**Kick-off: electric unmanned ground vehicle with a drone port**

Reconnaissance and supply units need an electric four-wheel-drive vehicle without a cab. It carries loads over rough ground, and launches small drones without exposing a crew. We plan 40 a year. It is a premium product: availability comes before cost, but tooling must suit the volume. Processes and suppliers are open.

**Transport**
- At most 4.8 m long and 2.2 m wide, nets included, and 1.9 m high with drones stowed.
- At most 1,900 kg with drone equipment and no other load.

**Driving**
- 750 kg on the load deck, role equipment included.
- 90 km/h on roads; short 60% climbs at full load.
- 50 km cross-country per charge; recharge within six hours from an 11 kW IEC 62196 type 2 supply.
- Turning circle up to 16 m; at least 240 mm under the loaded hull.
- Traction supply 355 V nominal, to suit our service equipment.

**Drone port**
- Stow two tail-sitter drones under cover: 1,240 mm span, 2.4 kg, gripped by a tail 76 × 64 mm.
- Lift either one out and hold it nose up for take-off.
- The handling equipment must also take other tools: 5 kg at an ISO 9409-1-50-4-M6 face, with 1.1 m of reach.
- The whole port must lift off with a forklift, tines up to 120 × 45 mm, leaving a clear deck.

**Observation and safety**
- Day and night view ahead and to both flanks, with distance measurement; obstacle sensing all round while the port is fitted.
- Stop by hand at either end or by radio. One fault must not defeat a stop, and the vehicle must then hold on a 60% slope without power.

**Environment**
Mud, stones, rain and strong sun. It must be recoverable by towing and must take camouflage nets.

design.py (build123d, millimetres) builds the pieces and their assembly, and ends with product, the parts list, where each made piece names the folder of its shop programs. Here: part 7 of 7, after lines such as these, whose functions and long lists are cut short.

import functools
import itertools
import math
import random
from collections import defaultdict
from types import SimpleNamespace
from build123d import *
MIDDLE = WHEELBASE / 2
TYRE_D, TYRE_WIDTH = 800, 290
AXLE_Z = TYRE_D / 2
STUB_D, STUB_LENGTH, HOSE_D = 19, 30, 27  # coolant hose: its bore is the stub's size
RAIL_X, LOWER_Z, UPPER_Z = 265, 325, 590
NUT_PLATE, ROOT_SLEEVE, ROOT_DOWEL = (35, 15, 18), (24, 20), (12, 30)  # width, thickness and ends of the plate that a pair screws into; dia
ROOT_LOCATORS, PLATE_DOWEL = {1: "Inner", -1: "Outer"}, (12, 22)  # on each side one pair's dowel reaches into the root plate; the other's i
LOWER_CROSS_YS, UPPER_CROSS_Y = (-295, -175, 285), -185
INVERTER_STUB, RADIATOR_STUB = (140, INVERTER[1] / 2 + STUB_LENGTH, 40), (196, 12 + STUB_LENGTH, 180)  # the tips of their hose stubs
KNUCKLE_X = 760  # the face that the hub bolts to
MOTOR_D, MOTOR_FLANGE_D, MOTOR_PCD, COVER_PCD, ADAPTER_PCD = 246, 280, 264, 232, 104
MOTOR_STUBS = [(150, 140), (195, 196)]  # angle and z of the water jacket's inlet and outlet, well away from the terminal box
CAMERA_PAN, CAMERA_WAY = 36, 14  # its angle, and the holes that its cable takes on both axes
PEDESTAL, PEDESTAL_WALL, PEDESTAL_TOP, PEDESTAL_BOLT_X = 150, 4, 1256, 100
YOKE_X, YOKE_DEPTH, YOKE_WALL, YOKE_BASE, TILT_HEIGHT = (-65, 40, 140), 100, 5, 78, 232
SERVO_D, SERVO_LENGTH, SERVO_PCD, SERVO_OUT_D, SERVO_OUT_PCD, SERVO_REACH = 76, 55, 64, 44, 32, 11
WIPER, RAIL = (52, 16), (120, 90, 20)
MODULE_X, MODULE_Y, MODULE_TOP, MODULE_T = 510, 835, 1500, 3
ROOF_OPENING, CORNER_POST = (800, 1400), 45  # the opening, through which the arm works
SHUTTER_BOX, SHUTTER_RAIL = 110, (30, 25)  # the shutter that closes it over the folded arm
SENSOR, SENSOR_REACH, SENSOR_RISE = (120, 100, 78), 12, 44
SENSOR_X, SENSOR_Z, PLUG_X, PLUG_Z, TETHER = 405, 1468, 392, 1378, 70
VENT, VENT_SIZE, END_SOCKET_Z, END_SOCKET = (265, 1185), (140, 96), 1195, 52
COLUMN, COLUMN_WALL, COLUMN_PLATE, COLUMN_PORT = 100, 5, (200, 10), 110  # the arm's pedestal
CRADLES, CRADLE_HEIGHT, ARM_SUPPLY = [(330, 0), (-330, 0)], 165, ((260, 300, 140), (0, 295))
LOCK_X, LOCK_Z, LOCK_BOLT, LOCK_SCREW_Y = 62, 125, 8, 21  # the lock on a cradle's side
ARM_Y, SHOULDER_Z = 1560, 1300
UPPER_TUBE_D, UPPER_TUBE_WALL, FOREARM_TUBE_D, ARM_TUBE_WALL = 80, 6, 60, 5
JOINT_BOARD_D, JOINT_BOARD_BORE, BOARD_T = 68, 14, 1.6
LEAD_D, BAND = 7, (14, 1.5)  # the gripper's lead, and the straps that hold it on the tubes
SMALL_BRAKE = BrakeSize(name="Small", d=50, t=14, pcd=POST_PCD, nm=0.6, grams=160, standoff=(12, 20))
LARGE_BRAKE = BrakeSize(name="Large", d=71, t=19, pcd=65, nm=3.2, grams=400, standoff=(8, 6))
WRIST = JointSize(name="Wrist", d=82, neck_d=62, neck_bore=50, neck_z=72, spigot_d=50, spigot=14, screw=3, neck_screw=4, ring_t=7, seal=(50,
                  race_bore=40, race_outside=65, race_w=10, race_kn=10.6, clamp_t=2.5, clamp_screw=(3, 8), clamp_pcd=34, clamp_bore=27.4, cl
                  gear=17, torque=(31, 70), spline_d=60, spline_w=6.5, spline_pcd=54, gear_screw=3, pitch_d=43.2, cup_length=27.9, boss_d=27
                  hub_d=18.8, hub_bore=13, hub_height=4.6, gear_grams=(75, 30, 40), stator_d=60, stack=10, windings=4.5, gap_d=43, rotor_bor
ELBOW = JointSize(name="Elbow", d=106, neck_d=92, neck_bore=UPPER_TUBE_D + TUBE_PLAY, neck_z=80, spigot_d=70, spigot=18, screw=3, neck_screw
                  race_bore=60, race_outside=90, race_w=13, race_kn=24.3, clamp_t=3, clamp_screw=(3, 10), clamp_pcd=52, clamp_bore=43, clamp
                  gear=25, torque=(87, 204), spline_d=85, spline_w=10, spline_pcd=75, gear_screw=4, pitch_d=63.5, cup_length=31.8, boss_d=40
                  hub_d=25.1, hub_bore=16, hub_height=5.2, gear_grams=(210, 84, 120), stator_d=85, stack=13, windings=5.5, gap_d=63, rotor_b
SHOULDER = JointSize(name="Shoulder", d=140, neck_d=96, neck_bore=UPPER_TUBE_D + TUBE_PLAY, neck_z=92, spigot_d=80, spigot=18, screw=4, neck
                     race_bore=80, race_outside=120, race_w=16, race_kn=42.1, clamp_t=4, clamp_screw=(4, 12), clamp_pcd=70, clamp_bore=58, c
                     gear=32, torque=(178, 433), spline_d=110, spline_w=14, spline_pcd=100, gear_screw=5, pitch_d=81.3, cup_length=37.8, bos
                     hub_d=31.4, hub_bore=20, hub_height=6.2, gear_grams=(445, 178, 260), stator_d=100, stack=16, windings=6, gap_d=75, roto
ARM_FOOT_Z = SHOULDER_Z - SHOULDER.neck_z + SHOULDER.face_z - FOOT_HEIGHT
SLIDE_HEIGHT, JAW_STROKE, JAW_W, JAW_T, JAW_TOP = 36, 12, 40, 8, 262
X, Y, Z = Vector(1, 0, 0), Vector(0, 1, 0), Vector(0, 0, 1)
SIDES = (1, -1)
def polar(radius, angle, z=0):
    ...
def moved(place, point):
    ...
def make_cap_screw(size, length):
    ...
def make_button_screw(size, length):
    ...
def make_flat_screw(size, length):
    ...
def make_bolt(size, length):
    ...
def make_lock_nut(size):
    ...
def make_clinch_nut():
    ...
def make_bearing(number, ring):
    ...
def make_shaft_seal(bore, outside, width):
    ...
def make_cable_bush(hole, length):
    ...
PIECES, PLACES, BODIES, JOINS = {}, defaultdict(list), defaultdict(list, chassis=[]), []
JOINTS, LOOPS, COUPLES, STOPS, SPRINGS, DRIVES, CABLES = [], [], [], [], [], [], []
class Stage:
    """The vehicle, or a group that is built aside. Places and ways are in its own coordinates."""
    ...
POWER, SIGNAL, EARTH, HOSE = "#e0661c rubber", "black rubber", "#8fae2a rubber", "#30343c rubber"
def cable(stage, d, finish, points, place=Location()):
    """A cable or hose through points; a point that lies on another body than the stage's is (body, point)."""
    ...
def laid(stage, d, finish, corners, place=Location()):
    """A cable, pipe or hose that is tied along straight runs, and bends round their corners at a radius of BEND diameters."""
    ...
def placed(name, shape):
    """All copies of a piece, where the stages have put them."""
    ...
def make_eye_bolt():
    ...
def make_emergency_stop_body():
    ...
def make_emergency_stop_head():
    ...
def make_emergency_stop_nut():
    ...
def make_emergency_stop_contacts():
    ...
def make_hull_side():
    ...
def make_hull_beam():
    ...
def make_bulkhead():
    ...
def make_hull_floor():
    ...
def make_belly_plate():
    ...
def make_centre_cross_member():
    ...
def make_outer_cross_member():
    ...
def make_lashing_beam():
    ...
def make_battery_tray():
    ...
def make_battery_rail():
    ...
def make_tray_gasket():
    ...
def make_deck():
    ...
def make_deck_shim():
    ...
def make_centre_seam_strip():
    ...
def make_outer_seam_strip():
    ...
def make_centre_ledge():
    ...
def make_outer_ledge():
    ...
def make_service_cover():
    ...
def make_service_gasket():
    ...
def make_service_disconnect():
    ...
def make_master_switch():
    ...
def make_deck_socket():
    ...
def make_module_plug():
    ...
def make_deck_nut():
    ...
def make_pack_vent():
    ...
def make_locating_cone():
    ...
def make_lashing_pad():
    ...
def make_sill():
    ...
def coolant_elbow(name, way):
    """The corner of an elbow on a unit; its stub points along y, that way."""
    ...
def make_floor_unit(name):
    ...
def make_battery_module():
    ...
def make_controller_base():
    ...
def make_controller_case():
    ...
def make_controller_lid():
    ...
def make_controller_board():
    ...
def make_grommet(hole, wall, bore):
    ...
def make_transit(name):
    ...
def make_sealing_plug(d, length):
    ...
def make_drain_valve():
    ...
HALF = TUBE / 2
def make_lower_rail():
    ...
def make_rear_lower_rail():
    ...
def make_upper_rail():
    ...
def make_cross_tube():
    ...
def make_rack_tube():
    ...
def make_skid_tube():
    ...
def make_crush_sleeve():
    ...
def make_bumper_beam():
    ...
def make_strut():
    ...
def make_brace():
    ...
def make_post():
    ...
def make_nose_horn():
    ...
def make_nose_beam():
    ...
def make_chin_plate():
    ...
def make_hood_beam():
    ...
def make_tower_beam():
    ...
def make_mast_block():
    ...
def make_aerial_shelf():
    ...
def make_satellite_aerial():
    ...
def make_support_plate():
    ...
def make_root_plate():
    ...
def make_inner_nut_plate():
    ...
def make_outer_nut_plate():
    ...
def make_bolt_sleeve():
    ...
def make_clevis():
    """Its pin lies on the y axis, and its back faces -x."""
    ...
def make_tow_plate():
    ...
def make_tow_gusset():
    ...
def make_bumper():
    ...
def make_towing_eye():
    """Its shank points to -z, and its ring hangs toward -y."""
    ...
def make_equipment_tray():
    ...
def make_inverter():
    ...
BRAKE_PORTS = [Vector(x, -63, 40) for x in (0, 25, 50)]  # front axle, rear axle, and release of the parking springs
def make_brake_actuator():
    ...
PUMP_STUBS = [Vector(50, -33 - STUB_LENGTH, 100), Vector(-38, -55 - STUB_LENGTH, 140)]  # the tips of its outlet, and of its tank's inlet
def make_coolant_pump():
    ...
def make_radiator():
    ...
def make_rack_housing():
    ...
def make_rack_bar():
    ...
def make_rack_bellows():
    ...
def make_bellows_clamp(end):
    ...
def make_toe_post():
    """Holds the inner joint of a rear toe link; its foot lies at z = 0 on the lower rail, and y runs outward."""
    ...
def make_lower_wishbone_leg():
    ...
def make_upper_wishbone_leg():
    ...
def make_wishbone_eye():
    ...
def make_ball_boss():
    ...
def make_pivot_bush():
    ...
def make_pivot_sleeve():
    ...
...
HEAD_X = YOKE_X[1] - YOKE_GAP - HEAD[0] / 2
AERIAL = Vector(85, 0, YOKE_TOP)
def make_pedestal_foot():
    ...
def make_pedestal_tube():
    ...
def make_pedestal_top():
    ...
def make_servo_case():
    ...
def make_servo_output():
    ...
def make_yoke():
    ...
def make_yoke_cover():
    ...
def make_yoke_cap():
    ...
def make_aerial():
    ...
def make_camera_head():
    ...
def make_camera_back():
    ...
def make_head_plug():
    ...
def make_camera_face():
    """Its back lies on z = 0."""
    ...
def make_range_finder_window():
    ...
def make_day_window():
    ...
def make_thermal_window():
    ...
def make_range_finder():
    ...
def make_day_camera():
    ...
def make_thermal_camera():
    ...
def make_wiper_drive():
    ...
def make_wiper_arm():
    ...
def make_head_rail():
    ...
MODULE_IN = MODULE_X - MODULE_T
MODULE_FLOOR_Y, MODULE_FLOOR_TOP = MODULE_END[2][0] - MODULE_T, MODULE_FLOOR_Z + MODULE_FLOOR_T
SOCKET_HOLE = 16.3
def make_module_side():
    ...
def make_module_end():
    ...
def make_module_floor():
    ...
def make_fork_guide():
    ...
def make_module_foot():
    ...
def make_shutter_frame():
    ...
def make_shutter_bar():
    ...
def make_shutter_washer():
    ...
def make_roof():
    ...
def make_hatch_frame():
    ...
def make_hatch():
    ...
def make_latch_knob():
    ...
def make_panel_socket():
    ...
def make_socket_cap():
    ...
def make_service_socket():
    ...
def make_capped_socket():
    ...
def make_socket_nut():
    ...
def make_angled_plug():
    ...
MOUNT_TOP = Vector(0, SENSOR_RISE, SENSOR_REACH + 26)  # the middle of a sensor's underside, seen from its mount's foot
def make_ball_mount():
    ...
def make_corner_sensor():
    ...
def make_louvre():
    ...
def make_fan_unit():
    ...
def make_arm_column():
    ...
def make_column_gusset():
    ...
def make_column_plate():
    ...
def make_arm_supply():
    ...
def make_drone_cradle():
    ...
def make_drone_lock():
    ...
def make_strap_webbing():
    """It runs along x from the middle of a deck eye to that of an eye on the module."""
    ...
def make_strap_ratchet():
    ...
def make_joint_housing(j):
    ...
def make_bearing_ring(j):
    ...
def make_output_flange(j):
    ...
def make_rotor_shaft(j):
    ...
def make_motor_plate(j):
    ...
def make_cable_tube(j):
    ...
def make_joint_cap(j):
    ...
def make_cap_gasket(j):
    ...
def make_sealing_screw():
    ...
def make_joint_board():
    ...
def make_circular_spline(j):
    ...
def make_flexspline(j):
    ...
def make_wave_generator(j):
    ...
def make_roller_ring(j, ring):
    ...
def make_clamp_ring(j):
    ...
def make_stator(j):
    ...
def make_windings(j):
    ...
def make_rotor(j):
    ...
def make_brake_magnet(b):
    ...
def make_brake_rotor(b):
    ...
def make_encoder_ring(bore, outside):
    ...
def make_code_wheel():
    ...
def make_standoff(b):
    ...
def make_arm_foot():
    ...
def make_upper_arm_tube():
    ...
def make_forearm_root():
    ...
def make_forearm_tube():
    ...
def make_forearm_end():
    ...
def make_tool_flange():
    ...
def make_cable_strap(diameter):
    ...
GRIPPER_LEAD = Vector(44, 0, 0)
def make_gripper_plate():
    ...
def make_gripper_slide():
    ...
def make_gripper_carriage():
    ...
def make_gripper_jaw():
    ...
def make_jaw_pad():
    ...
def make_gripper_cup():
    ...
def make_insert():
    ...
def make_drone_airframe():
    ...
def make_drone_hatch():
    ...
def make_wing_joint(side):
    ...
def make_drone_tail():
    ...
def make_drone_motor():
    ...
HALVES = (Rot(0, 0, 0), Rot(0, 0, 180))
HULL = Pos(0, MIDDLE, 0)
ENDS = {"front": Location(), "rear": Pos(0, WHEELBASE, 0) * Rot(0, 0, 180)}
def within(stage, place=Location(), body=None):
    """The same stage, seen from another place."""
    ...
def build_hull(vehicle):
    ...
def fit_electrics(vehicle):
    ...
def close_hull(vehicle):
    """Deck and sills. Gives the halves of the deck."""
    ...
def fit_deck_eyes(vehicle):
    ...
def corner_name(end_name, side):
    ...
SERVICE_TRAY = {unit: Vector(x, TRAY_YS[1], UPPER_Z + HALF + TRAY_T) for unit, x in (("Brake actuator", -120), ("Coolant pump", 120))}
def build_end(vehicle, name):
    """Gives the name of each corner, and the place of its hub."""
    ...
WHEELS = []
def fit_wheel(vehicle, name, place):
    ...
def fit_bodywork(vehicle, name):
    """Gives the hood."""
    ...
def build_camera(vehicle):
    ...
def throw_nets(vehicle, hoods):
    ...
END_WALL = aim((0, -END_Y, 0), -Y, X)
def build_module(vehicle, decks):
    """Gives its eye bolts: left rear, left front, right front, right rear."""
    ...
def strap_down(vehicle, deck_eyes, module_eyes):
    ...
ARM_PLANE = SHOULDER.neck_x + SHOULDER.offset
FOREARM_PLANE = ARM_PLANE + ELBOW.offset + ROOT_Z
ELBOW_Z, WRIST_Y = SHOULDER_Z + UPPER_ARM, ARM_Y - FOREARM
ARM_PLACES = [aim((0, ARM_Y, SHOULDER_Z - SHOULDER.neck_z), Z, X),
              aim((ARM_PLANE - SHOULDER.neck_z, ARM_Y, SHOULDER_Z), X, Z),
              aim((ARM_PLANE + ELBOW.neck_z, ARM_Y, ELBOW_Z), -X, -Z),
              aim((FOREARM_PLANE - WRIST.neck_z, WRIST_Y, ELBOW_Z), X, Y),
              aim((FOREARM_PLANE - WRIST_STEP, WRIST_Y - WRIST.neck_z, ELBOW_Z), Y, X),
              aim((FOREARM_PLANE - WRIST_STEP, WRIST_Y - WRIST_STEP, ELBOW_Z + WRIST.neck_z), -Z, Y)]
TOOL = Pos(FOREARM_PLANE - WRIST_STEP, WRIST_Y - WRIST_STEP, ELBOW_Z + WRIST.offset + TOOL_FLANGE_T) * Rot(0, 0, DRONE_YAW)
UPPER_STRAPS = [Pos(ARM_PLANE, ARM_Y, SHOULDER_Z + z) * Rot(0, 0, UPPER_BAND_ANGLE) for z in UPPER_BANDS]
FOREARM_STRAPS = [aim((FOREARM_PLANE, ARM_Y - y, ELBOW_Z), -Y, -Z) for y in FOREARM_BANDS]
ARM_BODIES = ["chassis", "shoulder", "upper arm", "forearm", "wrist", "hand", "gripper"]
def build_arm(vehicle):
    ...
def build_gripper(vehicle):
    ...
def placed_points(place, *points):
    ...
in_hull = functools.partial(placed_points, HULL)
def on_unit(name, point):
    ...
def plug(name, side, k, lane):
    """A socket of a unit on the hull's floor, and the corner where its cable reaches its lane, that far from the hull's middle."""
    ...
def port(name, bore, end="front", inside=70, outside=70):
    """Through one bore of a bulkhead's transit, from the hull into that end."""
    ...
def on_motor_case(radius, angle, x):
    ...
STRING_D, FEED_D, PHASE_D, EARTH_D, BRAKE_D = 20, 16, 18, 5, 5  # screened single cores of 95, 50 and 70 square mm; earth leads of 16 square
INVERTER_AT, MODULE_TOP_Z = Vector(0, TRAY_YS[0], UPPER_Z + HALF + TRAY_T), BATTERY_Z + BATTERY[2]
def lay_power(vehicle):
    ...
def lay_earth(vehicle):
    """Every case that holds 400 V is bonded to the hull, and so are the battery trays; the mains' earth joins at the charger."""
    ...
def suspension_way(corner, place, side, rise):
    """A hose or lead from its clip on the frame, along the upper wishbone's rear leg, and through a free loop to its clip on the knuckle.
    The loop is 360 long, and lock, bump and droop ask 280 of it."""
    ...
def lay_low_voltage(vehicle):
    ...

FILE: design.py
def lay_coolant(vehicle):
    """From the pump through converter, charger and computer, the rear and then the front inverter and motor, and the radiator, back to the pump's tank.
    Pump and fans run while the vehicle charges, too."""
    hose = functools.partial(laid, vehicle, HOSE_D, HOSE)
    outlet, inlet = (tip + SERVICE_TRAY["Coolant pump"] for tip in PUMP_STUBS)
    tip = lambda name, way: on_unit(name, coolant_elbow(name, way) + Y * way * (12 + STUB_LENGTH))
    cold_plate = lambda side: INVERTER_AT + Vector(side * INVERTER_STUB[0], *INVERTER_STUB[1:])
    radiator = lambda side: Vector(side * RADIATOR_STUB[0], LOWER_CROSS_YS[0] + RADIATOR_STUB[1], LOWER_Z + HALF + RADIATOR_STUB[2])
    jacket_in, jacket_out = ([on_motor_case(MOTOR_D / 2 + STUB_LENGTH + reach, *stub) for reach in (0, 42)] for stub in MOTOR_STUBS)
    to_inverter = lambda end: port("Coolant", 1, end, outside=115) + placed_points(ENDS[end], (60, 370, 565), (30, 320, 700), cold_plate(-1) + Y * 150, cold_plate(-1))
    hose([outlet, outlet - Y * 97, *port("Coolant", 0, outside=254)[::-1], *in_hull((170, -800, 505)), tip("Converter", -1) - Y * 60, tip("Converter", -1)])
    hose([tip("Converter", 1), tip("Converter", 1) + Y * 22, tip("Charger", -1) - Y * 190, tip("Charger", -1)])
    hose([tip("Charger", 1), tip("Computer", -1)])
    hose([tip("Computer", 1), tip("Computer", 1) + Y * 70, *in_hull((-212, 600, 540), (-212, 800, 557)), *to_inverter("rear")])
    for place in ENDS.values():
        hose([cold_plate(1), *jacket_in[::-1]], place)
    round_the_axle = placed_points(ENDS["rear"], *jacket_out, (196, -200, 523), (-196, -200, 523), (-196, 160, 523))
    hose(round_the_axle + port("Coolant", 0, "rear", outside=125)[::-1] + in_hull((-250, 800, 523), (-250, 130, 528), (228, -130, 535), (228, -800, 535)) + to_inverter("front"))
    hose([*jacket_out, radiator(1) + Y * 130, radiator(1)])
    hose([radiator(-1), radiator(-1) + Y * 343, (-196, 90, inlet.Z), inlet - Y * 155, inlet])


def lay_brakes(vehicle):
    """Steel pipes run to clips on the frame, and from there two hoses go to each caliper."""
    front, rear, release = ([p + SERVICE_TRAY["Brake actuator"] - Y * reach for reach in (0, 40)] for p in BRAKE_PORTS)

    def to_rear(start, bore, other, z):
        way = port("Signal", bore, outside=110)[::-1], port("Signal", other, "rear", outside=110)
        lane = in_hull((way[0][0].X, -640, z + 20), (-212, -500, z), (-212, 430, z - 10), (way[1][0].X, 620, z - 50), (way[1][0].X, 820, z + 10))
        return [*start, start[1] - Z * 125, *way[0], *lane, *way[1]]

    tee, = placed_points(ENDS["rear"], (0, 420, 470))
    laid(vehicle, BRAKE_D, HOSE, to_rear(release, 3, 3, 493) + [tee])
    for (name, place), side in itertools.product(ENDS.items(), SIDES):
        corner, at = corner_name(name, side), lambda *points: placed_points(place, *[(side * x, y, z) for x, y, z in points])
        starts = ([*front, front[1] - Z * 190], [*release, release[1] - Z * 183]) if name == "front" else (to_rear(rear, *(2, 1)[::side], 493 + 7 * side) + at((40, 440, 480)), [tee])
        for k, (line, end) in enumerate(zip(starts, CALIPER_PORTS)):
            flexible, end = suspension_way(corner, place, side, 7 * k), Vector(KNUCKLE_X + end.Z, end.X, AXLE_Z)
            laid(vehicle, BRAKE_D, HOSE, line + at((150, 362, 470 + 7 * k), (294, 362, 470 + 7 * k), (294, 362 + 7 * k, 585 + 7 * k)) + [flexible[0][1]])
            near = [(722, 62, 490), (716, 130, 465), end + Vector(0, -4, 30)] if k == 0 else [(718, 58, 503), (700, 110, 482), (672, 152, 445), end + Vector(-2, 0, 18)]
            cable(vehicle, BRAKE_D, HOSE, flexible + [(f"{corner} knuckle", p) for p in at(*near, end)])


DATA_D = 2.5  # the twisted pair of the arm's bus; its power cores are 4 square mm as far as the elbow, and 2.5 beyond


def joint_bus(j, core):
    """Inside a joint: a core from its flange up the tube to the board, and from the board to its neck.
    Each is threaded with bare crimp contacts, which then latch into their keyed plug."""
    top, mouth = j.board_z + BOARD_T, j.neck_x - j.spigot
    aside = Vector(0.65 * j.core_d, 0) if core == 2 else Vector(-0.3, core - 0.5) * j.core_d * 1.04
    up = [Vector(0, 0, -4), Vector(0, 0, top + 6)]
    up += [Vector(3, -1, top + 16), Vector(9, -2, top + 15), Vector(9.5, -2, top + 7)] if core == 2 else [Vector(-9, 0, top + 17), Vector(-20, -2, top + 17), Vector(-26, -3, top + 11)]
    out = [Vector(16, -2, top + 7), Vector(20, -6, top + 18), Vector(29, -5, top + 13)] if core == 2 else [Vector(25, 0, top + 11), Vector(30, 0, top + 14)]
    out += [Vector(33, 0, top), Vector(j.room_d / 2 - 6, 0, j.brake_z + 10), Vector(j.room_d / 2 + 1, 0, j.brake_z + 3.5), Vector(mouth + 2, 0, j.brake_z + 2), Vector(j.neck_x, 0, j.neck_z + 5)]
    return [p + aside for p in up], [p + aside for p in out]


def lay_arm_cables(vehicle, supply):
    sizes = (SHOULDER, SHOULDER, ELBOW, WRIST, WRIST, WRIST)
    housed = ARM_BODIES[1:3] + ARM_BODIES[2:6]
    hole = Vector(0, ARM_Y + COLUMN / 2, ARM_FOOT_Z - COLUMN_PLATE[1] - COLUMN_PORT)
    elbow, wrist = Vector(FOREARM_PLANE, ARM_Y, ELBOW_Z), Vector(FOREARM_PLANE, WRIST_Y + WRIST.neck_x + 50, ELBOW_Z)
    fork = Vector(0, ARM_Y, hole.Z + 70)
    laid(vehicle, 8, SIGNAL, [supply(-1, -1), supply(-1, -1) - X * 40, supply(-1, -1) + Vector(-40, -60, 120), hole + Y * 60, Vector(0, ARM_Y, hole.Z), fork])
    for core in range(3):  # plus, minus and data
        up, out = ([[(body, moved(place, p)) for p in joint_bus(j, core)[k]] for j, place, body in zip(sizes, ARM_PLACES, housed)] for k in (0, 1))
        forearm = [("forearm", p + Z * 3 * (core - 1)) for p in (elbow - X * 25, elbow - Y * 25, wrist)]
        runs = ([fork, *up[0]], out[0] + up[1], out[1] + out[2][::-1], up[2][::-1] + forearm + out[3][::-1], up[3][::-1] + out[4][::-1], up[4][::-1] + out[5][::-1])
        for j, points in zip(sizes, runs):
            cable(vehicle, DATA_D if core == 2 else j.core_d, SIGNAL, points)
    tool = TOOL.position
    # The gripper's lead lies round the column in one and a quarter loose turns, which open and close with the base, and crosses the shoulder on its axis
    coil = [("chassis" if k < 5 else "shoulder", polar(170, 90 - 45 * k, 930 + 20 * k) + Y * ARM_Y) for k in range(1, 11)]
    held = lambda body, places, tube: [(body, moved(place, ((tube + LEAD_D) / 2 + abs(z) / 16, 0, z))) for place in places for z in (-18, 0, 18)]
    loops = [("gripper", tool + polar(74, -40 - 45 * k, k - 50)) for k in range(16)]  # two more under the gripper take up the last wrist's turn
    # Two loose turns under the elbow let it swing through its whole range, for which the lead needs 420 between the straps
    turns = [("upper arm" if k < 10 else "forearm", Vector(ARM_PLANE + 52 + 2.6 * k, ARM_Y - 45, ELBOW_Z - 96) + Vector(0, *tuple(polar(32, 45 + 45 * k))[:2])) for k in range(1, 17)]
    cable(vehicle, LEAD_D, "#8d8f99 rubber", [
        supply(1, -1), supply(1, -1) + Vector(45, -30, 80), (60, ARM_Y + 200, 920), *coil, ("shoulder", (250, ARM_Y - 50, 1170)), ("shoulder", (315, ARM_Y - 20, 1235)), ("shoulder", (305, ARM_Y, SHOULDER_Z)),
        ("upper arm", (280, ARM_Y - 20, 1385)), ("upper arm", (240, ARM_Y - 26, 1420)), *held("upper arm", UPPER_STRAPS, UPPER_TUBE_D), *turns, ("forearm", elbow + Vector(-20, -50, -62)), ("forearm", elbow + Vector(-5, -88, -39)),
        *held("forearm", FOREARM_STRAPS, FOREARM_TUBE_D), ("forearm", wrist + Vector(0, -50, -58)), ("wrist", (tool.X + 80, WRIST_Y - 50, ELBOW_Z - 72)), ("hand", tool + Vector(74, 30, -140)),
        ("hand", tool + Vector(80, 5, -80)), *loops, *[("gripper", moved(TOOL, GRIPPER_LEAD + p)) for p in (Vector(-24, 68, -33), Vector(-5, 50, -30), Vector(0, 26, -29), Vector(0, 9, -23), Vector(0, 1.5, -13), Z * -2, Z * 5, Z * 12, Vector(-7, 0, 27), Vector(-24, 0, 30))]])

    def to_supply(points):
        """On from a wall, down its slope and along the floor's edge."""
        side, ys = math.copysign(1, points[-1].X), (430,) if points[-1].Y > MIDDLE else (-400, -200, 0, 200, 330)
        edge = [Vector(side * (MODULE_IN - 50), MIDDLE + y, MODULE_FLOOR_TOP + 45) for y in ys]
        return [*points, *edge, supply(side, 1) + X * side * 60, supply(side, 1)]

    for x, y in CRADLES:  # the locks
        side, lock = math.copysign(1, x), Vector(x + LOCK_X + 50, MIDDLE + y, MODULE_FLOOR_TOP + LOCK_Z)
        cable(vehicle, 5, SIGNAL, [lock, lock + Vector(18, 40, -20), (side * 260, MIDDLE + 300, MODULE_FLOOR_TOP + 70), supply(side, 1) + X * side * 50, supply(side, 1)])
    motor = Vector(ROOF_OPENING[0] / 2 + SHUTTER_RAIL[0], MIDDLE + (ROOF_OPENING[1] + SHUTTER_BOX) / 2, MODULE_TOP - 60)
    cable(vehicle, 5, SIGNAL, to_supply([motor, motor + Vector(28, 0, -40), motor + Vector(30, -10, -470), motor + Vector(30, -250, -530)]))  # the shutter
    for half in HALVES:
        wall = HULL * half * END_WALL
        for side in SIDES:
            gland = Vector(side * SENSOR_X - SENSOR[0] / 2 - 18, SENSOR_Z + SENSOR_RISE + 14, MODULE_T + MOUNT_TOP.Z + 20)
            tail = Vector(side * PLUG_X - 52, PLUG_Z, 27)
            cable(vehicle, 5, SIGNAL, [gland, gland + Vector(-55, -25, 0), tail + Vector(-105, 20, 25), tail + Vector(-75, -22, 8), tail], wall)
            cable(vehicle, 5, SIGNAL, to_supply([moved(wall, (side * PLUG_X, PLUG_Z - drop, -depth)) for drop, depth in ((0, 16), (40, 70), (400, 90), (460, 330))]))
        cable(vehicle, 4, SIGNAL, to_supply([moved(wall, (VENT[0] + x, VENT[1] - VENT_SIZE[1] / 2 - drop, -depth)) for x, drop, depth in ((0, 0, 18), (100, 170, 70), (170, 220, 330))]))


def lay_camera_cables(vehicle):
    yoke = Pos(0, 0, PEDESTAL_TOP + YOKE_GAP) * Rot(0, 0, CAMERA_PAN)
    rise = [(0, 0, SERVO_LENGTH), (14, 0, SERVO_LENGTH + 9), (70, 0, 62), (114, 0, 120), (116, 0, TILT_HEIGHT - 30), (104, 0, TILT_HEIGHT - 3), (YOKE_X[1] + 20, 0, TILT_HEIGHT)]
    for x, y, z in ((-42, -25, 50), (14, -5, 50), (-2, -5, -38), (WIPER[0], -63, WIPER[1])):
        inside = [(YOKE_X[1] - 25, 0, TILT_HEIGHT), (HEAD_X + (x + 50) / 2, 22, TILT_HEIGHT + z / 2), (HEAD_X + x, y, TILT_HEIGHT + z)]
        cable(within(vehicle, yoke, "camera head"), 3, SIGNAL, [rise[-1], *inside])
    cable(within(vehicle, yoke, "camera yoke"), 5, SIGNAL, rise)
    coax = [AERIAL - Z * YOKE_WALL, (108, 8, TILT_HEIGHT + 30), (122, 8, TILT_HEIGHT - 10), (120, 8, 120), (70, 8, 64), (14, 5, SERVO_LENGTH + 10), (0, 5, SERVO_LENGTH - 5)]
    down = [moved(yoke, (0, 5, 15)), moved(yoke, (0, 5, -YOKE_GAP - PEDESTAL_PLATE - 4)), (4, 14, PEDESTAL_TOP - 60), CAMERA_LEAD + Vector(5, 0, 15), CAMERA_LEAD + Vector(5, 0, -15), CAMERA_LEAD + Vector(10, 10, -90)]
    cable(within(vehicle, yoke, "camera yoke"), 3, SIGNAL, coax)  # the data link's aerial, on each side of the slip ring
    cable(vehicle, 3, SIGNAL, down)
    laid(vehicle, 3, SIGNAL, [down[-1], (20, 400, 850), *port("Signal", 5, outside=195)[::-1], *in_hull((18, -720, 565), (207, -570, 512), (207, 400, 512)), *plug("Radio", 1, -1, 160)[::-1]])


def lay_cables(vehicle):
    lay_power(vehicle)
    lay_earth(vehicle)
    lay_arm_cables(vehicle, lay_low_voltage(vehicle))
    lay_camera_cables(vehicle)
    lay_coolant(vehicle)
    lay_brakes(vehicle)


SHOW_TURN = 200


def build_vehicle():
    vehicle = Stage("vehicle")
    build_hull(vehicle)
    hubs = [hub for name in ENDS for hub in build_end(vehicle, name)]
    fit_electrics(vehicle)
    decks = close_hull(vehicle)
    hoods = [fit_bodywork(vehicle, name) for name in ENDS]
    build_camera(vehicle)
    for name, place in hubs:
        fit_wheel(vehicle, name, place)
    strap_down(vehicle, fit_deck_eyes(vehicle), build_module(vehicle, decks))
    build_arm(vehicle)
    build_gripper(vehicle)
    throw_nets(vehicle, hoods)
    lay_cables(vehicle)
    return vehicle


if __name__ == "__main__":
    stages = build_vehicle()
    assembly = Compound(children=[
        *placed("Hull floor", make_hull_floor()),  # Hull floor
        *placed("Belly plate", make_belly_plate()),  # Belly plate
        *placed("Hull beam", make_hull_beam()),  # Hull beam
        *placed("Centre cross member", make_centre_cross_member()),  # Centre cross member
        *placed("Outer cross member", make_outer_cross_member()),  # Outer cross member
        *placed("Lashing beam", make_lashing_beam()),  # Lashing beam
        *placed("Centre ledge", make_centre_ledge()),  # Centre ledge
        *placed("Outer ledge", make_outer_ledge()),  # Outer ledge
        *placed("Hull side", make_hull_side()),  # Hull side
        *placed("Bulkhead", make_bulkhead()),  # Bulkhead
        *placed("Power transit", make_transit("Power transit")),  # Power transit
        *placed("Coolant transit", make_transit("Coolant transit")),  # Coolant transit
        *placed("Signal transit", make_transit("Signal transit")),  # Signal transit
        *placed("Left bay transit", make_transit("Left bay transit")),  # Left bay transit
        *placed("Right bay transit", make_transit("Right bay transit")),  # Right bay transit
        *placed("String transit", make_transit("String transit")),  # String transit
        *placed("Sealing plug 3", make_sealing_plug(3, 14)),  # Sealing plug 3
        *placed("Sealing plug 12", make_sealing_plug(12, 14)),  # Sealing plug 12
        *placed("Sealing plug 16", make_sealing_plug(16, 8)),  # Sealing plug 16
        *placed("Pack vent", make_pack_vent()),  # Pack vent
        *placed("Drain valve", make_drain_valve()),  # Drain valve
        *placed("Lower rail", make_lower_rail()),  # Lower rail
        *placed("Rear lower rail", make_rear_lower_rail()),  # Rear lower rail
        *placed("Rack tube", make_rack_tube()),  # Rack tube
        *placed("Cross tube", make_cross_tube()),  # Cross tube
        *placed("Skid tube", make_skid_tube()),  # Skid tube
        *placed("Crush sleeve", make_crush_sleeve()),  # Crush sleeve
        *placed("Clevis", make_clevis()),  # Clevis
        *placed("Strut", make_strut()),  # Strut
        *placed("Brace", make_brace()),  # Brace
        *placed("Tow gusset", make_tow_gusset()),  # Tow gusset
        *placed("Upper rail", make_upper_rail()),  # Upper rail
        *placed("Root plate", make_root_plate()),  # Root plate
        *placed("Inner nut plate", make_inner_nut_plate()),  # Inner nut plate
        *placed("Outer nut plate", make_outer_nut_plate()),  # Outer nut plate
        *placed("Bolt sleeve", make_bolt_sleeve()),  # Bolt sleeve
        *placed("Root dowel", make_dowel(*ROOT_DOWEL)),  # Root dowel
        *placed("Nut plate dowel", make_dowel(*PLATE_DOWEL)),  # Nut plate dowel
        *placed("Support plate", make_support_plate()),  # Support plate
        *placed("Post", make_post()),  # Post
        *placed("Bumper beam", make_bumper_beam()),  # Bumper beam
        *placed("Tow plate", make_tow_plate()),  # Tow plate
        *placed("Hood beam", make_hood_beam()),  # Hood beam
        *placed("Aerial shelf", make_aerial_shelf()),  # Aerial shelf
        *placed("Tower beam", make_tower_beam()),  # Tower beam
        *placed("Mast block", make_mast_block()),  # Mast block
        *placed("Nose horn", make_nose_horn()),  # Nose horn
        *placed("Nose beam", make_nose_beam()),  # Nose beam
        *placed("Chin plate", make_chin_plate()),  # Chin plate
        *placed("Far side case", make_far_side_case()),  # Far side case
        *placed("Motor side case", make_motor_side_case()),  # Motor side case
        *placed("Differential", make_differential()),  # Differential
        *placed("Final gear", make_final_gear()),  # Final gear
        *placed("Motor shaft", make_motor_shaft()),  # Motor shaft
        *placed("Countershaft", make_countershaft()),  # Countershaft
        *placed("First stage wheel", make_first_stage_wheel()),  # First stage wheel
        *placed("Oil plug", make_oil_plug()),  # Oil plug
        *placed("Breather", make_breather()),  # Breather
        *placed("Pivot bush", make_pivot_bush()),  # Pivot bush
        *placed("Pivot sleeve", make_pivot_sleeve()),  # Pivot sleeve
        *placed("Motor adapter", make_motor_adapter()),  # Motor adapter
        *placed("Traction rotor", make_traction_rotor()),  # Traction rotor
        *placed("Rotor nut", make_rotor_nut()),  # Rotor nut
        *placed("Traction stator", make_traction_stator()),  # Traction stator
        *placed("Traction windings", make_traction_windings()),  # Traction windings
        *placed("Motor cover", make_motor_cover()),  # Motor cover
        *placed("Resolver rotor", make_resolver_rotor()),  # Resolver rotor
        *placed("Resolver stator", make_resolver_stator()),  # Resolver stator
        *placed("Motor stay", make_motor_stay()),  # Motor stay
        *placed("Wishbone eye", make_wishbone_eye()),  # Wishbone eye
        *placed("Rack housing", make_rack_housing()),  # Rack housing
        *placed("Rack bar", make_rack_bar()),  # Rack bar
        *placed("Rack bellows", make_rack_bellows()),  # Rack bellows
        *placed("Large bellows clamp", make_bellows_clamp("Large")),  # Large bellows clamp
        *placed("Small bellows clamp", make_bellows_clamp("Small")),  # Small bellows clamp
        *placed("Radiator", make_radiator()),  # Radiator
        *placed("Equipment tray", make_equipment_tray()),  # Equipment tray
        *placed("Brake actuator", make_brake_actuator()),  # Brake actuator
        *placed("Coolant pump", make_coolant_pump()),  # Coolant pump
        *placed("Inverter", make_inverter()),  # Inverter
        *placed("Left knuckle", make_knuckle(1)),  # Left knuckle
        *placed("Hub bearing", make_hub_bearing()),  # Hub bearing
        *placed("Wheel hub", make_wheel_hub()),  # Wheel hub
        *placed("Brake disc", make_wheel_disc()),  # Brake disc
        *placed("Caliper", make_caliper()),  # Caliper
        *placed("Tie rod", make_tie_rod()),  # Tie rod
        *placed("Rack joint stud", make_rack_joint_stud()),  # Rack joint stud
        *placed("Rack joint socket", make_rack_joint_socket()),  # Rack joint socket
        *placed("Tie rod end", make_tie_rod_end()),  # Tie rod end
        *placed("Tie rod stud", make_tie_rod_stud()),  # Tie rod stud
        *placed("Jam nut", make_jam_nut()),  # Jam nut
        *placed("Ball boss", make_ball_boss()),  # Ball boss
        *placed("Lower wishbone leg", make_lower_wishbone_leg()),  # Lower wishbone leg
        *placed("Ball joint housing", make_ball_joint_housing()),  # Ball joint housing
        *placed("Ball joint stud", make_ball_joint_stud()),  # Ball joint stud
        *placed("Upper wishbone leg", make_upper_wishbone_leg()),  # Upper wishbone leg
        *placed("Outer joint bell", make_outer_joint_bell()),  # Outer joint bell
        *placed("Joint cage", make_joint_cage()),  # Joint cage
        *placed("Outer shaft bar", make_outer_shaft_bar()),  # Outer shaft bar
        *placed("Joint boot", make_joint_boot()),  # Joint boot
        *placed("Inner shaft bar", make_inner_shaft_bar()),  # Inner shaft bar
        *placed("Inner joint bell", make_inner_joint_bell()),  # Inner joint bell
        *placed("Support bearing", make_support_bearing()),  # Support bearing
        *placed("Axle nut", make_axle_nut()),  # Axle nut
        *placed("Damper body", make_damper_body()),  # Damper body
        *placed("Damper rod", make_damper_rod()),  # Damper rod
        *placed("Damper sleeve", make_damper_sleeve()),  # Damper sleeve
        *placed("Coil spring", make_coil_spring()),  # Coil spring

        *placed("Spring collar", make_spring_collar()),  # Spring collar
        *placed("Right knuckle", make_knuckle(-1)),  # Right knuckle
        *placed("Satellite aerial", make_satellite_aerial()),  # Satellite aerial
        *placed("Bumper", make_bumper()),  # Bumper
        *placed("Towing eye", make_towing_eye()),  # Towing eye
        *placed("Toe post", make_toe_post()),  # Toe post
        *placed("Junction box", make_floor_unit("Junction box")),  # Junction box
        *placed("Converter", make_floor_unit("Converter")),  # Converter
        *placed("Buffer battery", make_floor_unit("Buffer battery")),  # Buffer battery
        *placed("Relay box", make_floor_unit("Relay box")),  # Relay box
        *placed("Computer", make_floor_unit("Computer")),  # Computer
        *placed("Radio", make_floor_unit("Radio")),  # Radio
        *placed("Charger", make_floor_unit("Charger")),  # Charger
        *placed("Controller case", make_controller_case()),  # Controller case
        *placed("Controller base", make_controller_base()),  # Controller base
        *placed("Controller board", make_controller_board()),  # Controller board
        *placed("Controller lid", make_controller_lid()),  # Controller lid
        *placed("Battery tray", make_battery_tray()),  # Battery tray
        *placed("Battery rail", make_battery_rail()),  # Battery rail
        *placed("Tray gasket", make_tray_gasket()),  # Tray gasket
        *placed("Battery module", make_battery_module()),  # Battery module
        *placed("Deck", make_deck()),  # Deck
        *placed("Deck shim", make_deck_shim()),  # Deck shim
        *placed("Lashing pad", make_lashing_pad()),  # Lashing pad
        *placed("Centre seam strip", make_centre_seam_strip()),  # Centre seam strip
        *placed("Outer seam strip", make_outer_seam_strip()),  # Outer seam strip
        *placed("Locating cone", make_locating_cone()),  # Locating cone
        *placed("Service disconnect", make_service_disconnect()),  # Service disconnect
        *placed("Master switch", make_master_switch()),  # Master switch
        *placed("Deck sealing plug", make_sealing_plug(SOCKET_HOLE, 8)),  # Deck sealing plug
        *placed("Deck nut", make_deck_nut()),  # Deck nut
        *placed("Eye bolt", make_eye_bolt()),  # Eye bolt
        *placed("Service gasket", make_service_gasket()),  # Service gasket
        *placed("Service cover", make_service_cover()),  # Service cover
        *placed("Deck socket", make_deck_socket()),  # Deck socket
        *placed("Sill", make_sill()),  # Sill
        *placed("Arch liner", make_arch_liner()),  # Arch liner
        *placed("Left fender leg", make_fender_leg(1)),  # Left fender leg
        *placed("Right fender leg", make_fender_leg(-1)),  # Right fender leg
        *placed("Back panel", make_back_panel()),  # Back panel
        *placed("Chin", make_chin()),  # Chin
        *placed("Panel screw", make_panel_screw()),  # Panel screw
        *placed("Hood", make_hood()),  # Hood
        *placed("Light gasket", make_light_gasket()),  # Light gasket
        *placed("Head light", make_head_light()),  # Head light
        *placed("Emergency stop body", make_emergency_stop_body()),  # Emergency stop body
        *placed("Emergency stop head", make_emergency_stop_head()),  # Emergency stop head
        *placed("Emergency stop nut", make_emergency_stop_nut()),  # Emergency stop nut
        *placed("Emergency stop contacts", make_emergency_stop_contacts()),  # Emergency stop contacts
        *placed("Tail light", make_tail_light()),  # Tail light
        *placed("Charge inlet", make_charge_inlet()),  # Charge inlet
        *placed("Pedestal foot", make_pedestal_foot()),  # Pedestal foot
        *placed("Pedestal tube", make_pedestal_tube()),  # Pedestal tube
        *placed("Pedestal top", make_pedestal_top()),  # Pedestal top
        *placed("Yoke", make_yoke()),  # Yoke
        *placed("Servo case", make_servo_case()),  # Servo case
        *placed("Servo output", make_servo_output()),  # Servo output
        *placed("Yoke cover", make_yoke_cover()),  # Yoke cover
        *placed("Yoke cap", make_yoke_cap()),  # Yoke cap
        *placed("Aerial", make_aerial()),  # Aerial
        *placed("Camera head", make_camera_head()),  # Camera head
        *placed("Head plug", make_head_plug()),  # Head plug
        *placed("Camera back", make_camera_back()),  # Camera back
        *placed("Head rail", make_head_rail()),  # Head rail
        *placed("Camera face", make_camera_face()),  # Camera face
        *placed("Range finder window", make_range_finder_window()),  # Range finder window
        *placed("Range finder", make_range_finder()),  # Range finder
        *placed("Day window", make_day_window()),  # Day window
        *placed("Day camera", make_day_camera()),  # Day camera
        *placed("Thermal window", make_thermal_window()),  # Thermal window
        *placed("Thermal camera", make_thermal_camera()),  # Thermal camera
        *placed("Wiper drive", make_wiper_drive()),  # Wiper drive
        *placed("Wiper arm", make_wiper_arm()),  # Wiper arm
        *placed("Rim", make_rim()),  # Rim
        *placed("Tyre", make_tyre()),  # Tyre
        *placed("Wheel nut", make_wheel_nut()),  # Wheel nut
        *placed("Module floor", make_module_floor()),  # Module floor
        *placed("Fork guide", make_fork_guide()),  # Fork guide
        *placed("Arm column", make_arm_column()),  # Arm column
        *placed("Column gusset", make_column_gusset()),  # Column gusset
        *placed("Column plate", make_column_plate()),  # Column plate
        *placed("Module end", make_module_end()),  # Module end
        *placed("Module foot", make_module_foot()),  # Module foot
        *placed("Capped socket", make_capped_socket()),  # Capped socket
        *placed("Socket nut", make_socket_nut()),  # Socket nut
        *placed("Panel socket", make_panel_socket()),  # Panel socket
        *placed("Socket cap", make_socket_cap()),  # Socket cap
        *placed("Angled plug", make_angled_plug()),  # Angled plug
        *placed("Louvre", make_louvre()),  # Louvre
        *placed("Fan unit", make_fan_unit()),  # Fan unit
        *placed("Module side", make_module_side()),  # Module side
        *placed("Hatch frame", make_hatch_frame()),  # Hatch frame
        *placed("Service socket", make_service_socket()),  # Service socket
        *placed("Hatch", make_hatch()),  # Hatch
        *placed("Latch knob", make_latch_knob()),  # Latch knob
        *placed("Arm supply", make_arm_supply()),  # Arm supply
        *placed("Drone cradle", make_drone_cradle()),  # Drone cradle
        *placed("Drone lock", make_drone_lock()),  # Drone lock
        *placed("Roof", make_roof()),  # Roof
        *placed("Shutter frame", make_shutter_frame()),  # Shutter frame
        *placed("Shutter bar", make_shutter_bar()),  # Shutter bar
        *placed("Shutter washer", make_shutter_washer()),  # Shutter washer
        *placed("Ball mount", make_ball_mount()),  # Ball mount
        *placed("Corner sensor", make_corner_sensor()),  # Corner sensor
        *placed("Module plug", make_module_plug()),  # Module plug
        *placed("Strap webbing", make_strap_webbing()),  # Strap webbing
        *placed("Strap ratchet", make_strap_ratchet()),  # Strap ratchet
        *placed("Arm foot", make_arm_foot()),  # Arm foot
        *placed("Shoulder housing", make_joint_housing(SHOULDER)),  # Shoulder housing
        *placed("Shoulder stator", make_stator(SHOULDER)),  # Shoulder stator
        *placed("Shoulder windings", make_windings(SHOULDER)),  # Shoulder windings
        *placed("Shoulder rotor shaft", make_rotor_shaft(SHOULDER)),  # Shoulder rotor shaft
        *placed("Shoulder rotor", make_rotor(SHOULDER)),  # Shoulder rotor
        *placed("Shoulder motor plate", make_motor_plate(SHOULDER)),  # Shoulder motor plate
        *placed("Large brake magnet", make_brake_magnet(LARGE_BRAKE)),  # Large brake magnet
        *placed("Large brake rotor", make_brake_rotor(LARGE_BRAKE)),  # Large brake rotor
        *placed("Large standoff", make_standoff(LARGE_BRAKE)),  # Large standoff
        *placed("Motor encoder ring", make_code_wheel()),  # Motor encoder ring
        *placed("Shoulder circular spline", make_circular_spline(SHOULDER)),  # Shoulder circular spline
        *placed("Shoulder wave generator", make_wave_generator(SHOULDER)),  # Shoulder wave generator
        *placed("Shoulder output flange", make_output_flange(SHOULDER)),  # Shoulder output flange
        *placed("Shoulder roller bearing inner ring", make_roller_ring(SHOULDER, "inner")),  # Shoulder roller bearing inner ring
        *placed("Shoulder roller bearing outer ring", make_roller_ring(SHOULDER, "outer")),  # Shoulder roller bearing outer ring
        *placed("Shoulder clamp ring", make_clamp_ring(SHOULDER)),  # Shoulder clamp ring
        *placed("Shoulder flexspline", make_flexspline(SHOULDER)),  # Shoulder flexspline
        *placed("Shoulder cable tube", make_cable_tube(SHOULDER)),  # Shoulder cable tube
        *placed("Shoulder bearing ring", make_bearing_ring(SHOULDER)),  # Shoulder bearing ring
        *placed("Joint board", make_joint_board()),  # Joint board
        *placed("Large encoder ring", make_encoder_ring(SHOULDER.tube_d, JOINT_BOARD_BORE - 1)),  # Large encoder ring
        *placed("Shoulder cap gasket", make_cap_gasket(SHOULDER)),  # Shoulder cap gasket
        *placed("Output encoder ring", make_encoder_ring(WRIST.tube_d, JOINT_BOARD_BORE - 1)),  # Output encoder ring
        *placed("Wrist cap gasket", make_cap_gasket(WRIST)),  # Wrist cap gasket
        *placed("Shoulder cap", make_joint_cap(SHOULDER)),  # Shoulder cap
        *placed("Sealing screw", make_sealing_screw()),  # Sealing screw
        *placed("Upper arm tube", make_upper_arm_tube()),  # Upper arm tube
        *placed("Elbow housing", make_joint_housing(ELBOW)),  # Elbow housing
        *placed("Elbow stator", make_stator(ELBOW)),  # Elbow stator
        *placed("Elbow windings", make_windings(ELBOW)),  # Elbow windings
        *placed("Elbow rotor shaft", make_rotor_shaft(ELBOW)),  # Elbow rotor shaft
        *placed("Elbow rotor", make_rotor(ELBOW)),  # Elbow rotor
        *placed("Elbow motor plate", make_motor_plate(ELBOW)),  # Elbow motor plate
        *placed("Elbow circular spline", make_circular_spline(ELBOW)),  # Elbow circular spline
        *placed("Elbow wave generator", make_wave_generator(ELBOW)),  # Elbow wave generator
        *placed("Elbow output flange", make_output_flange(ELBOW)),  # Elbow output flange
        *placed("Elbow roller bearing inner ring", make_roller_ring(ELBOW, "inner")),  # Elbow roller bearing inner ring
        *placed("Elbow roller bearing outer ring", make_roller_ring(ELBOW, "outer")),  # Elbow roller bearing outer ring
        *placed("Elbow clamp ring", make_clamp_ring(ELBOW)),  # Elbow clamp ring
        *placed("Elbow flexspline", make_flexspline(ELBOW)),  # Elbow flexspline
        *placed("Elbow cable tube", make_cable_tube(ELBOW)),  # Elbow cable tube
        *placed("Elbow bearing ring", make_bearing_ring(ELBOW)),  # Elbow bearing ring
        *placed("Elbow cap gasket", make_cap_gasket(ELBOW)),  # Elbow cap gasket
        *placed("Elbow cap", make_joint_cap(ELBOW)),  # Elbow cap
        *placed("Forearm root", make_forearm_root()),  # Forearm root
        *placed("Forearm tube", make_forearm_tube()),  # Forearm tube
        *placed("Forearm end", make_forearm_end()),  # Forearm end
        *placed("Wrist housing", make_joint_housing(WRIST)),  # Wrist housing
        *placed("Wrist stator", make_stator(WRIST)),  # Wrist stator
        *placed("Wrist windings", make_windings(WRIST)),  # Wrist windings
        *placed("Wrist rotor shaft", make_rotor_shaft(WRIST)),  # Wrist rotor shaft
        *placed("Wrist rotor", make_rotor(WRIST)),  # Wrist rotor
        *placed("Wrist motor plate", make_motor_plate(WRIST)),  # Wrist motor plate
        *placed("Small brake magnet", make_brake_magnet(SMALL_BRAKE)),  # Small brake magnet
        *placed("Small brake rotor", make_brake_rotor(SMALL_BRAKE)),  # Small brake rotor
        *placed("Small standoff", make_standoff(SMALL_BRAKE)),  # Small standoff
        *placed("Wrist circular spline", make_circular_spline(WRIST)),  # Wrist circular spline
        *placed("Wrist wave generator", make_wave_generator(WRIST)),  # Wrist wave generator
        *placed("Wrist output flange", make_output_flange(WRIST)),  # Wrist output flange
        *placed("Wrist roller bearing inner ring", make_roller_ring(WRIST, "inner")),  # Wrist roller bearing inner ring
        *placed("Wrist roller bearing outer ring", make_roller_ring(WRIST, "outer")),  # Wrist roller bearing outer ring
        *placed("Wrist clamp ring", make_clamp_ring(WRIST)),  # Wrist clamp ring
        *placed("Wrist flexspline", make_flexspline(WRIST)),  # Wrist flexspline
        *placed("Wrist cable tube", make_cable_tube(WRIST)),  # Wrist cable tube
        *placed("Wrist bearing ring", make_bearing_ring(WRIST)),  # Wrist bearing ring
        *placed("Wrist cap", make_joint_cap(WRIST)),  # Wrist cap
        *placed("Tool flange", make_tool_flange()),  # Tool flange
        *placed("Upper arm strap", make_cable_strap(UPPER_TUBE_D)),  # Upper arm strap
        *placed("Forearm strap", make_cable_strap(FOREARM_TUBE_D)),  # Forearm strap
        *placed("Gripper plate", make_gripper_plate()),  # Gripper plate
        *placed("Gripper slide", make_gripper_slide()),  # Gripper slide
        *placed("Gripper carriage", make_gripper_carriage()),  # Gripper carriage
        *placed("Gripper jaw", make_gripper_jaw()),  # Gripper jaw
        *placed("Jaw pad", make_jaw_pad()),  # Jaw pad
        *placed("Gripper cup", make_gripper_cup()),  # Gripper cup
        *placed("Drone tail", make_drone_tail()),  # Drone tail
        *placed("Drone airframe", make_drone_airframe()),  # Drone airframe
        *placed("Drone hatch", make_drone_hatch()),  # Drone hatch
        *placed("Left wing joint", make_wing_joint(1)),  # Left wing joint
        *placed("Right wing joint", make_wing_joint(-1)),  # Right wing joint
        *placed("Drone motor", make_drone_motor()),  # Drone motor
        *placed("Net pad", make_net_pad()),  # Net pad
        *placed("Hood net", make_net("Hood net")),  # Hood net
        *placed("Near net", make_net("Near net")),  # Near net
        *placed("Fender net", make_net("Fender net")),  # Fender net
        *placed("Far net", make_net("Far net")),  # Far net
        *placed("Rear net", make_net("Rear net")),  # Rear net
        *placed("Bearing 6206 inner ring", make_bearing(6206, "inner")),  # Bearing 6206 inner ring
        *placed("Bearing 6206 outer ring", make_bearing(6206, "outer")),  # Bearing 6206 outer ring
        *placed("Bearing 6208 inner ring", make_bearing(6208, "inner")),  # Bearing 6208 inner ring
        *placed("Bearing 6208 outer ring", make_bearing(6208, "outer")),  # Bearing 6208 outer ring
        *placed("Bearing 208 inner ring", make_bearing(208, "inner")),  # Bearing 208 inner ring
        *placed("Bearing 208 outer ring", make_bearing(208, "outer")),  # Bearing 208 outer ring
        *placed("Bearing 1010 inner ring", make_bearing(1010, "inner")),  # Bearing 1010 inner ring
        *placed("Bearing 1010 outer ring", make_bearing(1010, "outer")),  # Bearing 1010 outer ring
        *placed("Bearing 6802 inner ring", make_bearing(6802, "inner")),  # Bearing 6802 inner ring
        *placed("Bearing 6802 outer ring", make_bearing(6802, "outer")),  # Bearing 6802 outer ring
        *placed("Bearing 6804 inner ring", make_bearing(6804, "inner")),  # Bearing 6804 inner ring
        *placed("Bearing 6804 outer ring", make_bearing(6804, "outer")),  # Bearing 6804 outer ring
        *placed("Bearing 6805 inner ring", make_bearing(6805, "inner")),  # Bearing 6805 inner ring
        *placed("Bearing 6805 outer ring", make_bearing(6805, "outer")),  # Bearing 6805 outer ring
        *placed("Bolt M10x20", make_bolt(10, 20)),  # Bolt M10x20
        *placed("Bolt M10x25", make_bolt(10, 25)),  # Bolt M10x25
        *placed("Bolt M12x35", make_bolt(12, 35)),  # Bolt M12x35
        *placed("Bolt M12x60", make_bolt(12, 60)),  # Bolt M12x60
        *placed("Bolt M12x70", make_bolt(12, 70)),  # Bolt M12x70
        *placed("Bolt M12x90", make_bolt(12, 90)),  # Bolt M12x90
        *placed("Button screw M4x6", make_button_screw(4, 6)),  # Button screw M4x6
        *placed("Button screw M4x12", make_button_screw(4, 12)),  # Button screw M4x12
        *placed("Button screw M4x16", make_button_screw(4, 16)),  # Button screw M4x16
        *placed("Button screw M5x12", make_button_screw(5, 12)),  # Button screw M5x12
        *placed("Button screw M6x10", make_button_screw(6, 10)),  # Button screw M6x10
        *placed("Button screw M6x12", make_button_screw(6, 12)),  # Button screw M6x12
        *placed("Button screw M6x16", make_button_screw(6, 16)),  # Button screw M6x16
        *placed("Button screw M6x20", make_button_screw(6, 20)),  # Button screw M6x20
        *placed("Button screw M8x50", make_button_screw(8, 50)),  # Button screw M8x50
        *placed("Cable bush 6x7", make_cable_bush(6, 7)),  # Cable bush 6x7
        *placed("Cable bush 14x6", make_cable_bush(14, 6)),  # Cable bush 14x6
        *placed("Cable bush 14x12", make_cable_bush(14, 12)),  # Cable bush 14x12
        *placed("Cap screw M3x6", make_cap_screw(3, 6)),  # Cap screw M3x6
        *placed("Cap screw M3x8", make_cap_screw(3, 8)),  # Cap screw M3x8
        *placed("Cap screw M3x10", make_cap_screw(3, 10)),  # Cap screw M3x10
        *placed("Cap screw M3x12", make_cap_screw(3, 12)),  # Cap screw M3x12
        *placed("Cap screw M3x25", make_cap_screw(3, 25)),  # Cap screw M3x25
        *placed("Cap screw M4x10", make_cap_screw(4, 10)),  # Cap screw M4x10
        *placed("Cap screw M4x12", make_cap_screw(4, 12)),  # Cap screw M4x12
        *placed("Cap screw M4x16", make_cap_screw(4, 16)),  # Cap screw M4x16
        *placed("Cap screw M5x12", make_cap_screw(5, 12)),  # Cap screw M5x12
        *placed("Cap screw M5x16", make_cap_screw(5, 16)),  # Cap screw M5x16
        *placed("Cap screw M5x22", make_cap_screw(5, 22)),  # Cap screw M5x22
        *placed("Cap screw M6x16", make_cap_screw(6, 16)),  # Cap screw M6x16
        *placed("Cap screw M6x20", make_cap_screw(6, 20)),  # Cap screw M6x20
        *placed("Cap screw M8x20", make_cap_screw(8, 20)),  # Cap screw M8x20
        *placed("Cap screw M8x22", make_cap_screw(8, 22)),  # Cap screw M8x22
        *placed("Cap screw M8x25", make_cap_screw(8, 25)),  # Cap screw M8x25
        *placed("Cap screw M10x30", make_cap_screw(10, 30)),  # Cap screw M10x30
        *placed("Clinch nut", make_clinch_nut()),  # Clinch nut
        *placed("Dowel", make_dowel(8, 20)),  # Dowel
        *placed("Dowel 5x12", make_dowel(5, 12)),  # Dowel 5x12
        *placed("Dowel 6x12", make_dowel(6, 12)),  # Dowel 6x12
        *placed("Flat screw M3x12", make_flat_screw(3, 12)),  # Flat screw M3x12
        *placed("Flat screw M4x12", make_flat_screw(4, 12)),  # Flat screw M4x12
        *placed("Flat screw M4x16", make_flat_screw(4, 16)),  # Flat screw M4x16
        *placed("Flat screw M5x12", make_flat_screw(5, 12)),  # Flat screw M5x12
        *placed("Flat screw M5x16", make_flat_screw(5, 16)),  # Flat screw M5x16
        *placed("Flat screw M6x16", make_flat_screw(6, 16)),  # Flat screw M6x16
        *placed("Flat screw M8x25", make_flat_screw(8, 25)),  # Flat screw M8x25
        *placed("Grommet 12x5x8", make_grommet(12, 5, 8)),  # Grommet 12x5x8
        *placed("Grommet 12x8x7", make_grommet(12, 8, 7)),  # Grommet 12x8x7
        *placed("Grommet 20x5x14", make_grommet(20, 5, 14)),  # Grommet 20x5x14
        *placed("Grommet 24x3x0", make_grommet(24, 3, 0)),  # Grommet 24x3x0
        *placed("Grommet 24x3x16", make_grommet(24, 3, 16)),  # Grommet 24x3x16
        *placed("Insert", make_insert()),  # Insert
        *placed("Lock nut M6", make_lock_nut(6)),  # Lock nut M6
        *placed("Lock nut M12", make_lock_nut(12)),  # Lock nut M12
        *placed("Lock nut M16", make_lock_nut(16)),  # Lock nut M16
        *placed("Parallel key 10x8x63", make_parallel_key(10, 8, 63)),  # Parallel key 10x8x63
        *placed("Parallel key 12x8x32", make_parallel_key(12, 8, 32)),  # Parallel key 12x8x32
        *placed("Shaft seal 35x47x7", make_shaft_seal(35, 47, 7)),  # Shaft seal 35x47x7
        *placed("Shaft seal 38x62x7", make_shaft_seal(38, 62, 7)),  # Shaft seal 38x62x7
        *placed("Shaft seal 50x58x4", make_shaft_seal(50, 58, 4)),  # Shaft seal 50x58x4
        *placed("Shaft seal 70x80x5", make_shaft_seal(70, 80, 5)),  # Shaft seal 70x80x5
        *placed("Shaft seal 90x105x6", make_shaft_seal(90, 105, 6)),  # Shaft seal 90x105x6
    ])

    product = {
        "name": "Multi-role unmanned ground vehicle with drone port",
        "yearly": 40,
        "pieces": PIECES,
        "bodies": dict(BODIES),
        "joins": JOINS,
        "joints": JOINTS,
        "loops": LOOPS,
        "couples": COUPLES,
        "stops": STOPS,
        "springs": SPRINGS,
        "drives": DRIVES,
        "order": stages.steps,
        "rolls": {"along": [0, -1, 0], "wheels": WHEELS},
        "bends": [["Near net-1", "Tyre-1"], ["Far net-1", "Tyre-2"], ["Rear net-1", "Tyre-4"],
                  *[[f"Rack bellows-{k}", f"{part}-{k}"] for k in (1, 2) for part in ("Small bellows clamp", "Rack joint socket", "Rack joint stud", "Tie rod")]],
        "tools": [{"on": "Tool flange-1", "at": stages.point(TOOL.position), "payload_kg": 5}],
        "carries": [{"on": ["Deck-1", "Deck-2"], "newtons": 7400}],
        # Rail    Source                                    Feeds
        # 355 V   six modules on 95 mm2, 400 A fuse in      two inverters, each on 2 x 50 mm2 (150 A, and 300 A for 30 s) with its motor on 3 x 70 mm2 (216 A, 450 A peak)
        #         the service disconnect, junction box      and its resolver; converter; charger, which the charge inlet feeds. The rails float; an earth strap bonds each
        #                                                   module, tray, motor and inverter, and junction box, converter and charger, to the hull
        # 48 V    converter, 40 A                           deck socket, arm supply, then the six joint boards in a chain; each drives its motor and brake, and reads two encoders;
        #                                                   the arm supply gives 24 V to gripper, shutter, cradle locks, corner sensors and the module's fans
        # 24 V    converter, 125 A, and buffer battery      vehicle controller, computer, radio, brake unit, both windings of the rack, and the relay box for pump (4 A) and fans (7 A);
        #                                                   the controller switches both contactors, the brakes' release valve, the camera's drives, both relays, lights and optics;
        #                                                   the master switch opens the buffer battery's main relay, whereupon the contactors drop and all rails are dead
        # Data    Ethernet and CAN                          radio, computer, controller, inverters, rack, brake unit and camera; through the deck socket to arm supply and corner sensors;
        #                                                   the rack's second CAN channel comes straight from the computer
        # Stop    two channels, each through both buttons   channel A feeds the plus contactor and the release valve, channel B the minus contactor and the camera's drives, and both
        #         and the radio's remote stop               feed the arm's stop relay. A stop cuts all drives but the steering; the valve dumps, and the springs close all four calipers.
        "cables": CABLES,
        "show": [{"move": {"front axle": SHOW_TURN, "rear axle": SHOW_TURN, "roll": round(math.radians(SHOW_TURN) * TYRE_D / 2, 1)}, "seconds": 1.4},
                 {"move": {"steering": 34, "front left suspension": 2.5, "front right suspension": -0.8, "camera pan": -70, "camera tilt": 25}, "seconds": 1.2},
                 {"move": {"arm base": 100, "shoulder": -12, "elbow": 45, "wrist 1": 57, "wrist 2": 10, "wrist 3": -70}, "seconds": 2},
                 {"move": {"gripper": JAW_STROKE, "camera pan": 120, "camera tilt": 50}, "seconds": 1}],
        "spec": {"grams": 1700000, "volts": 355},
    }
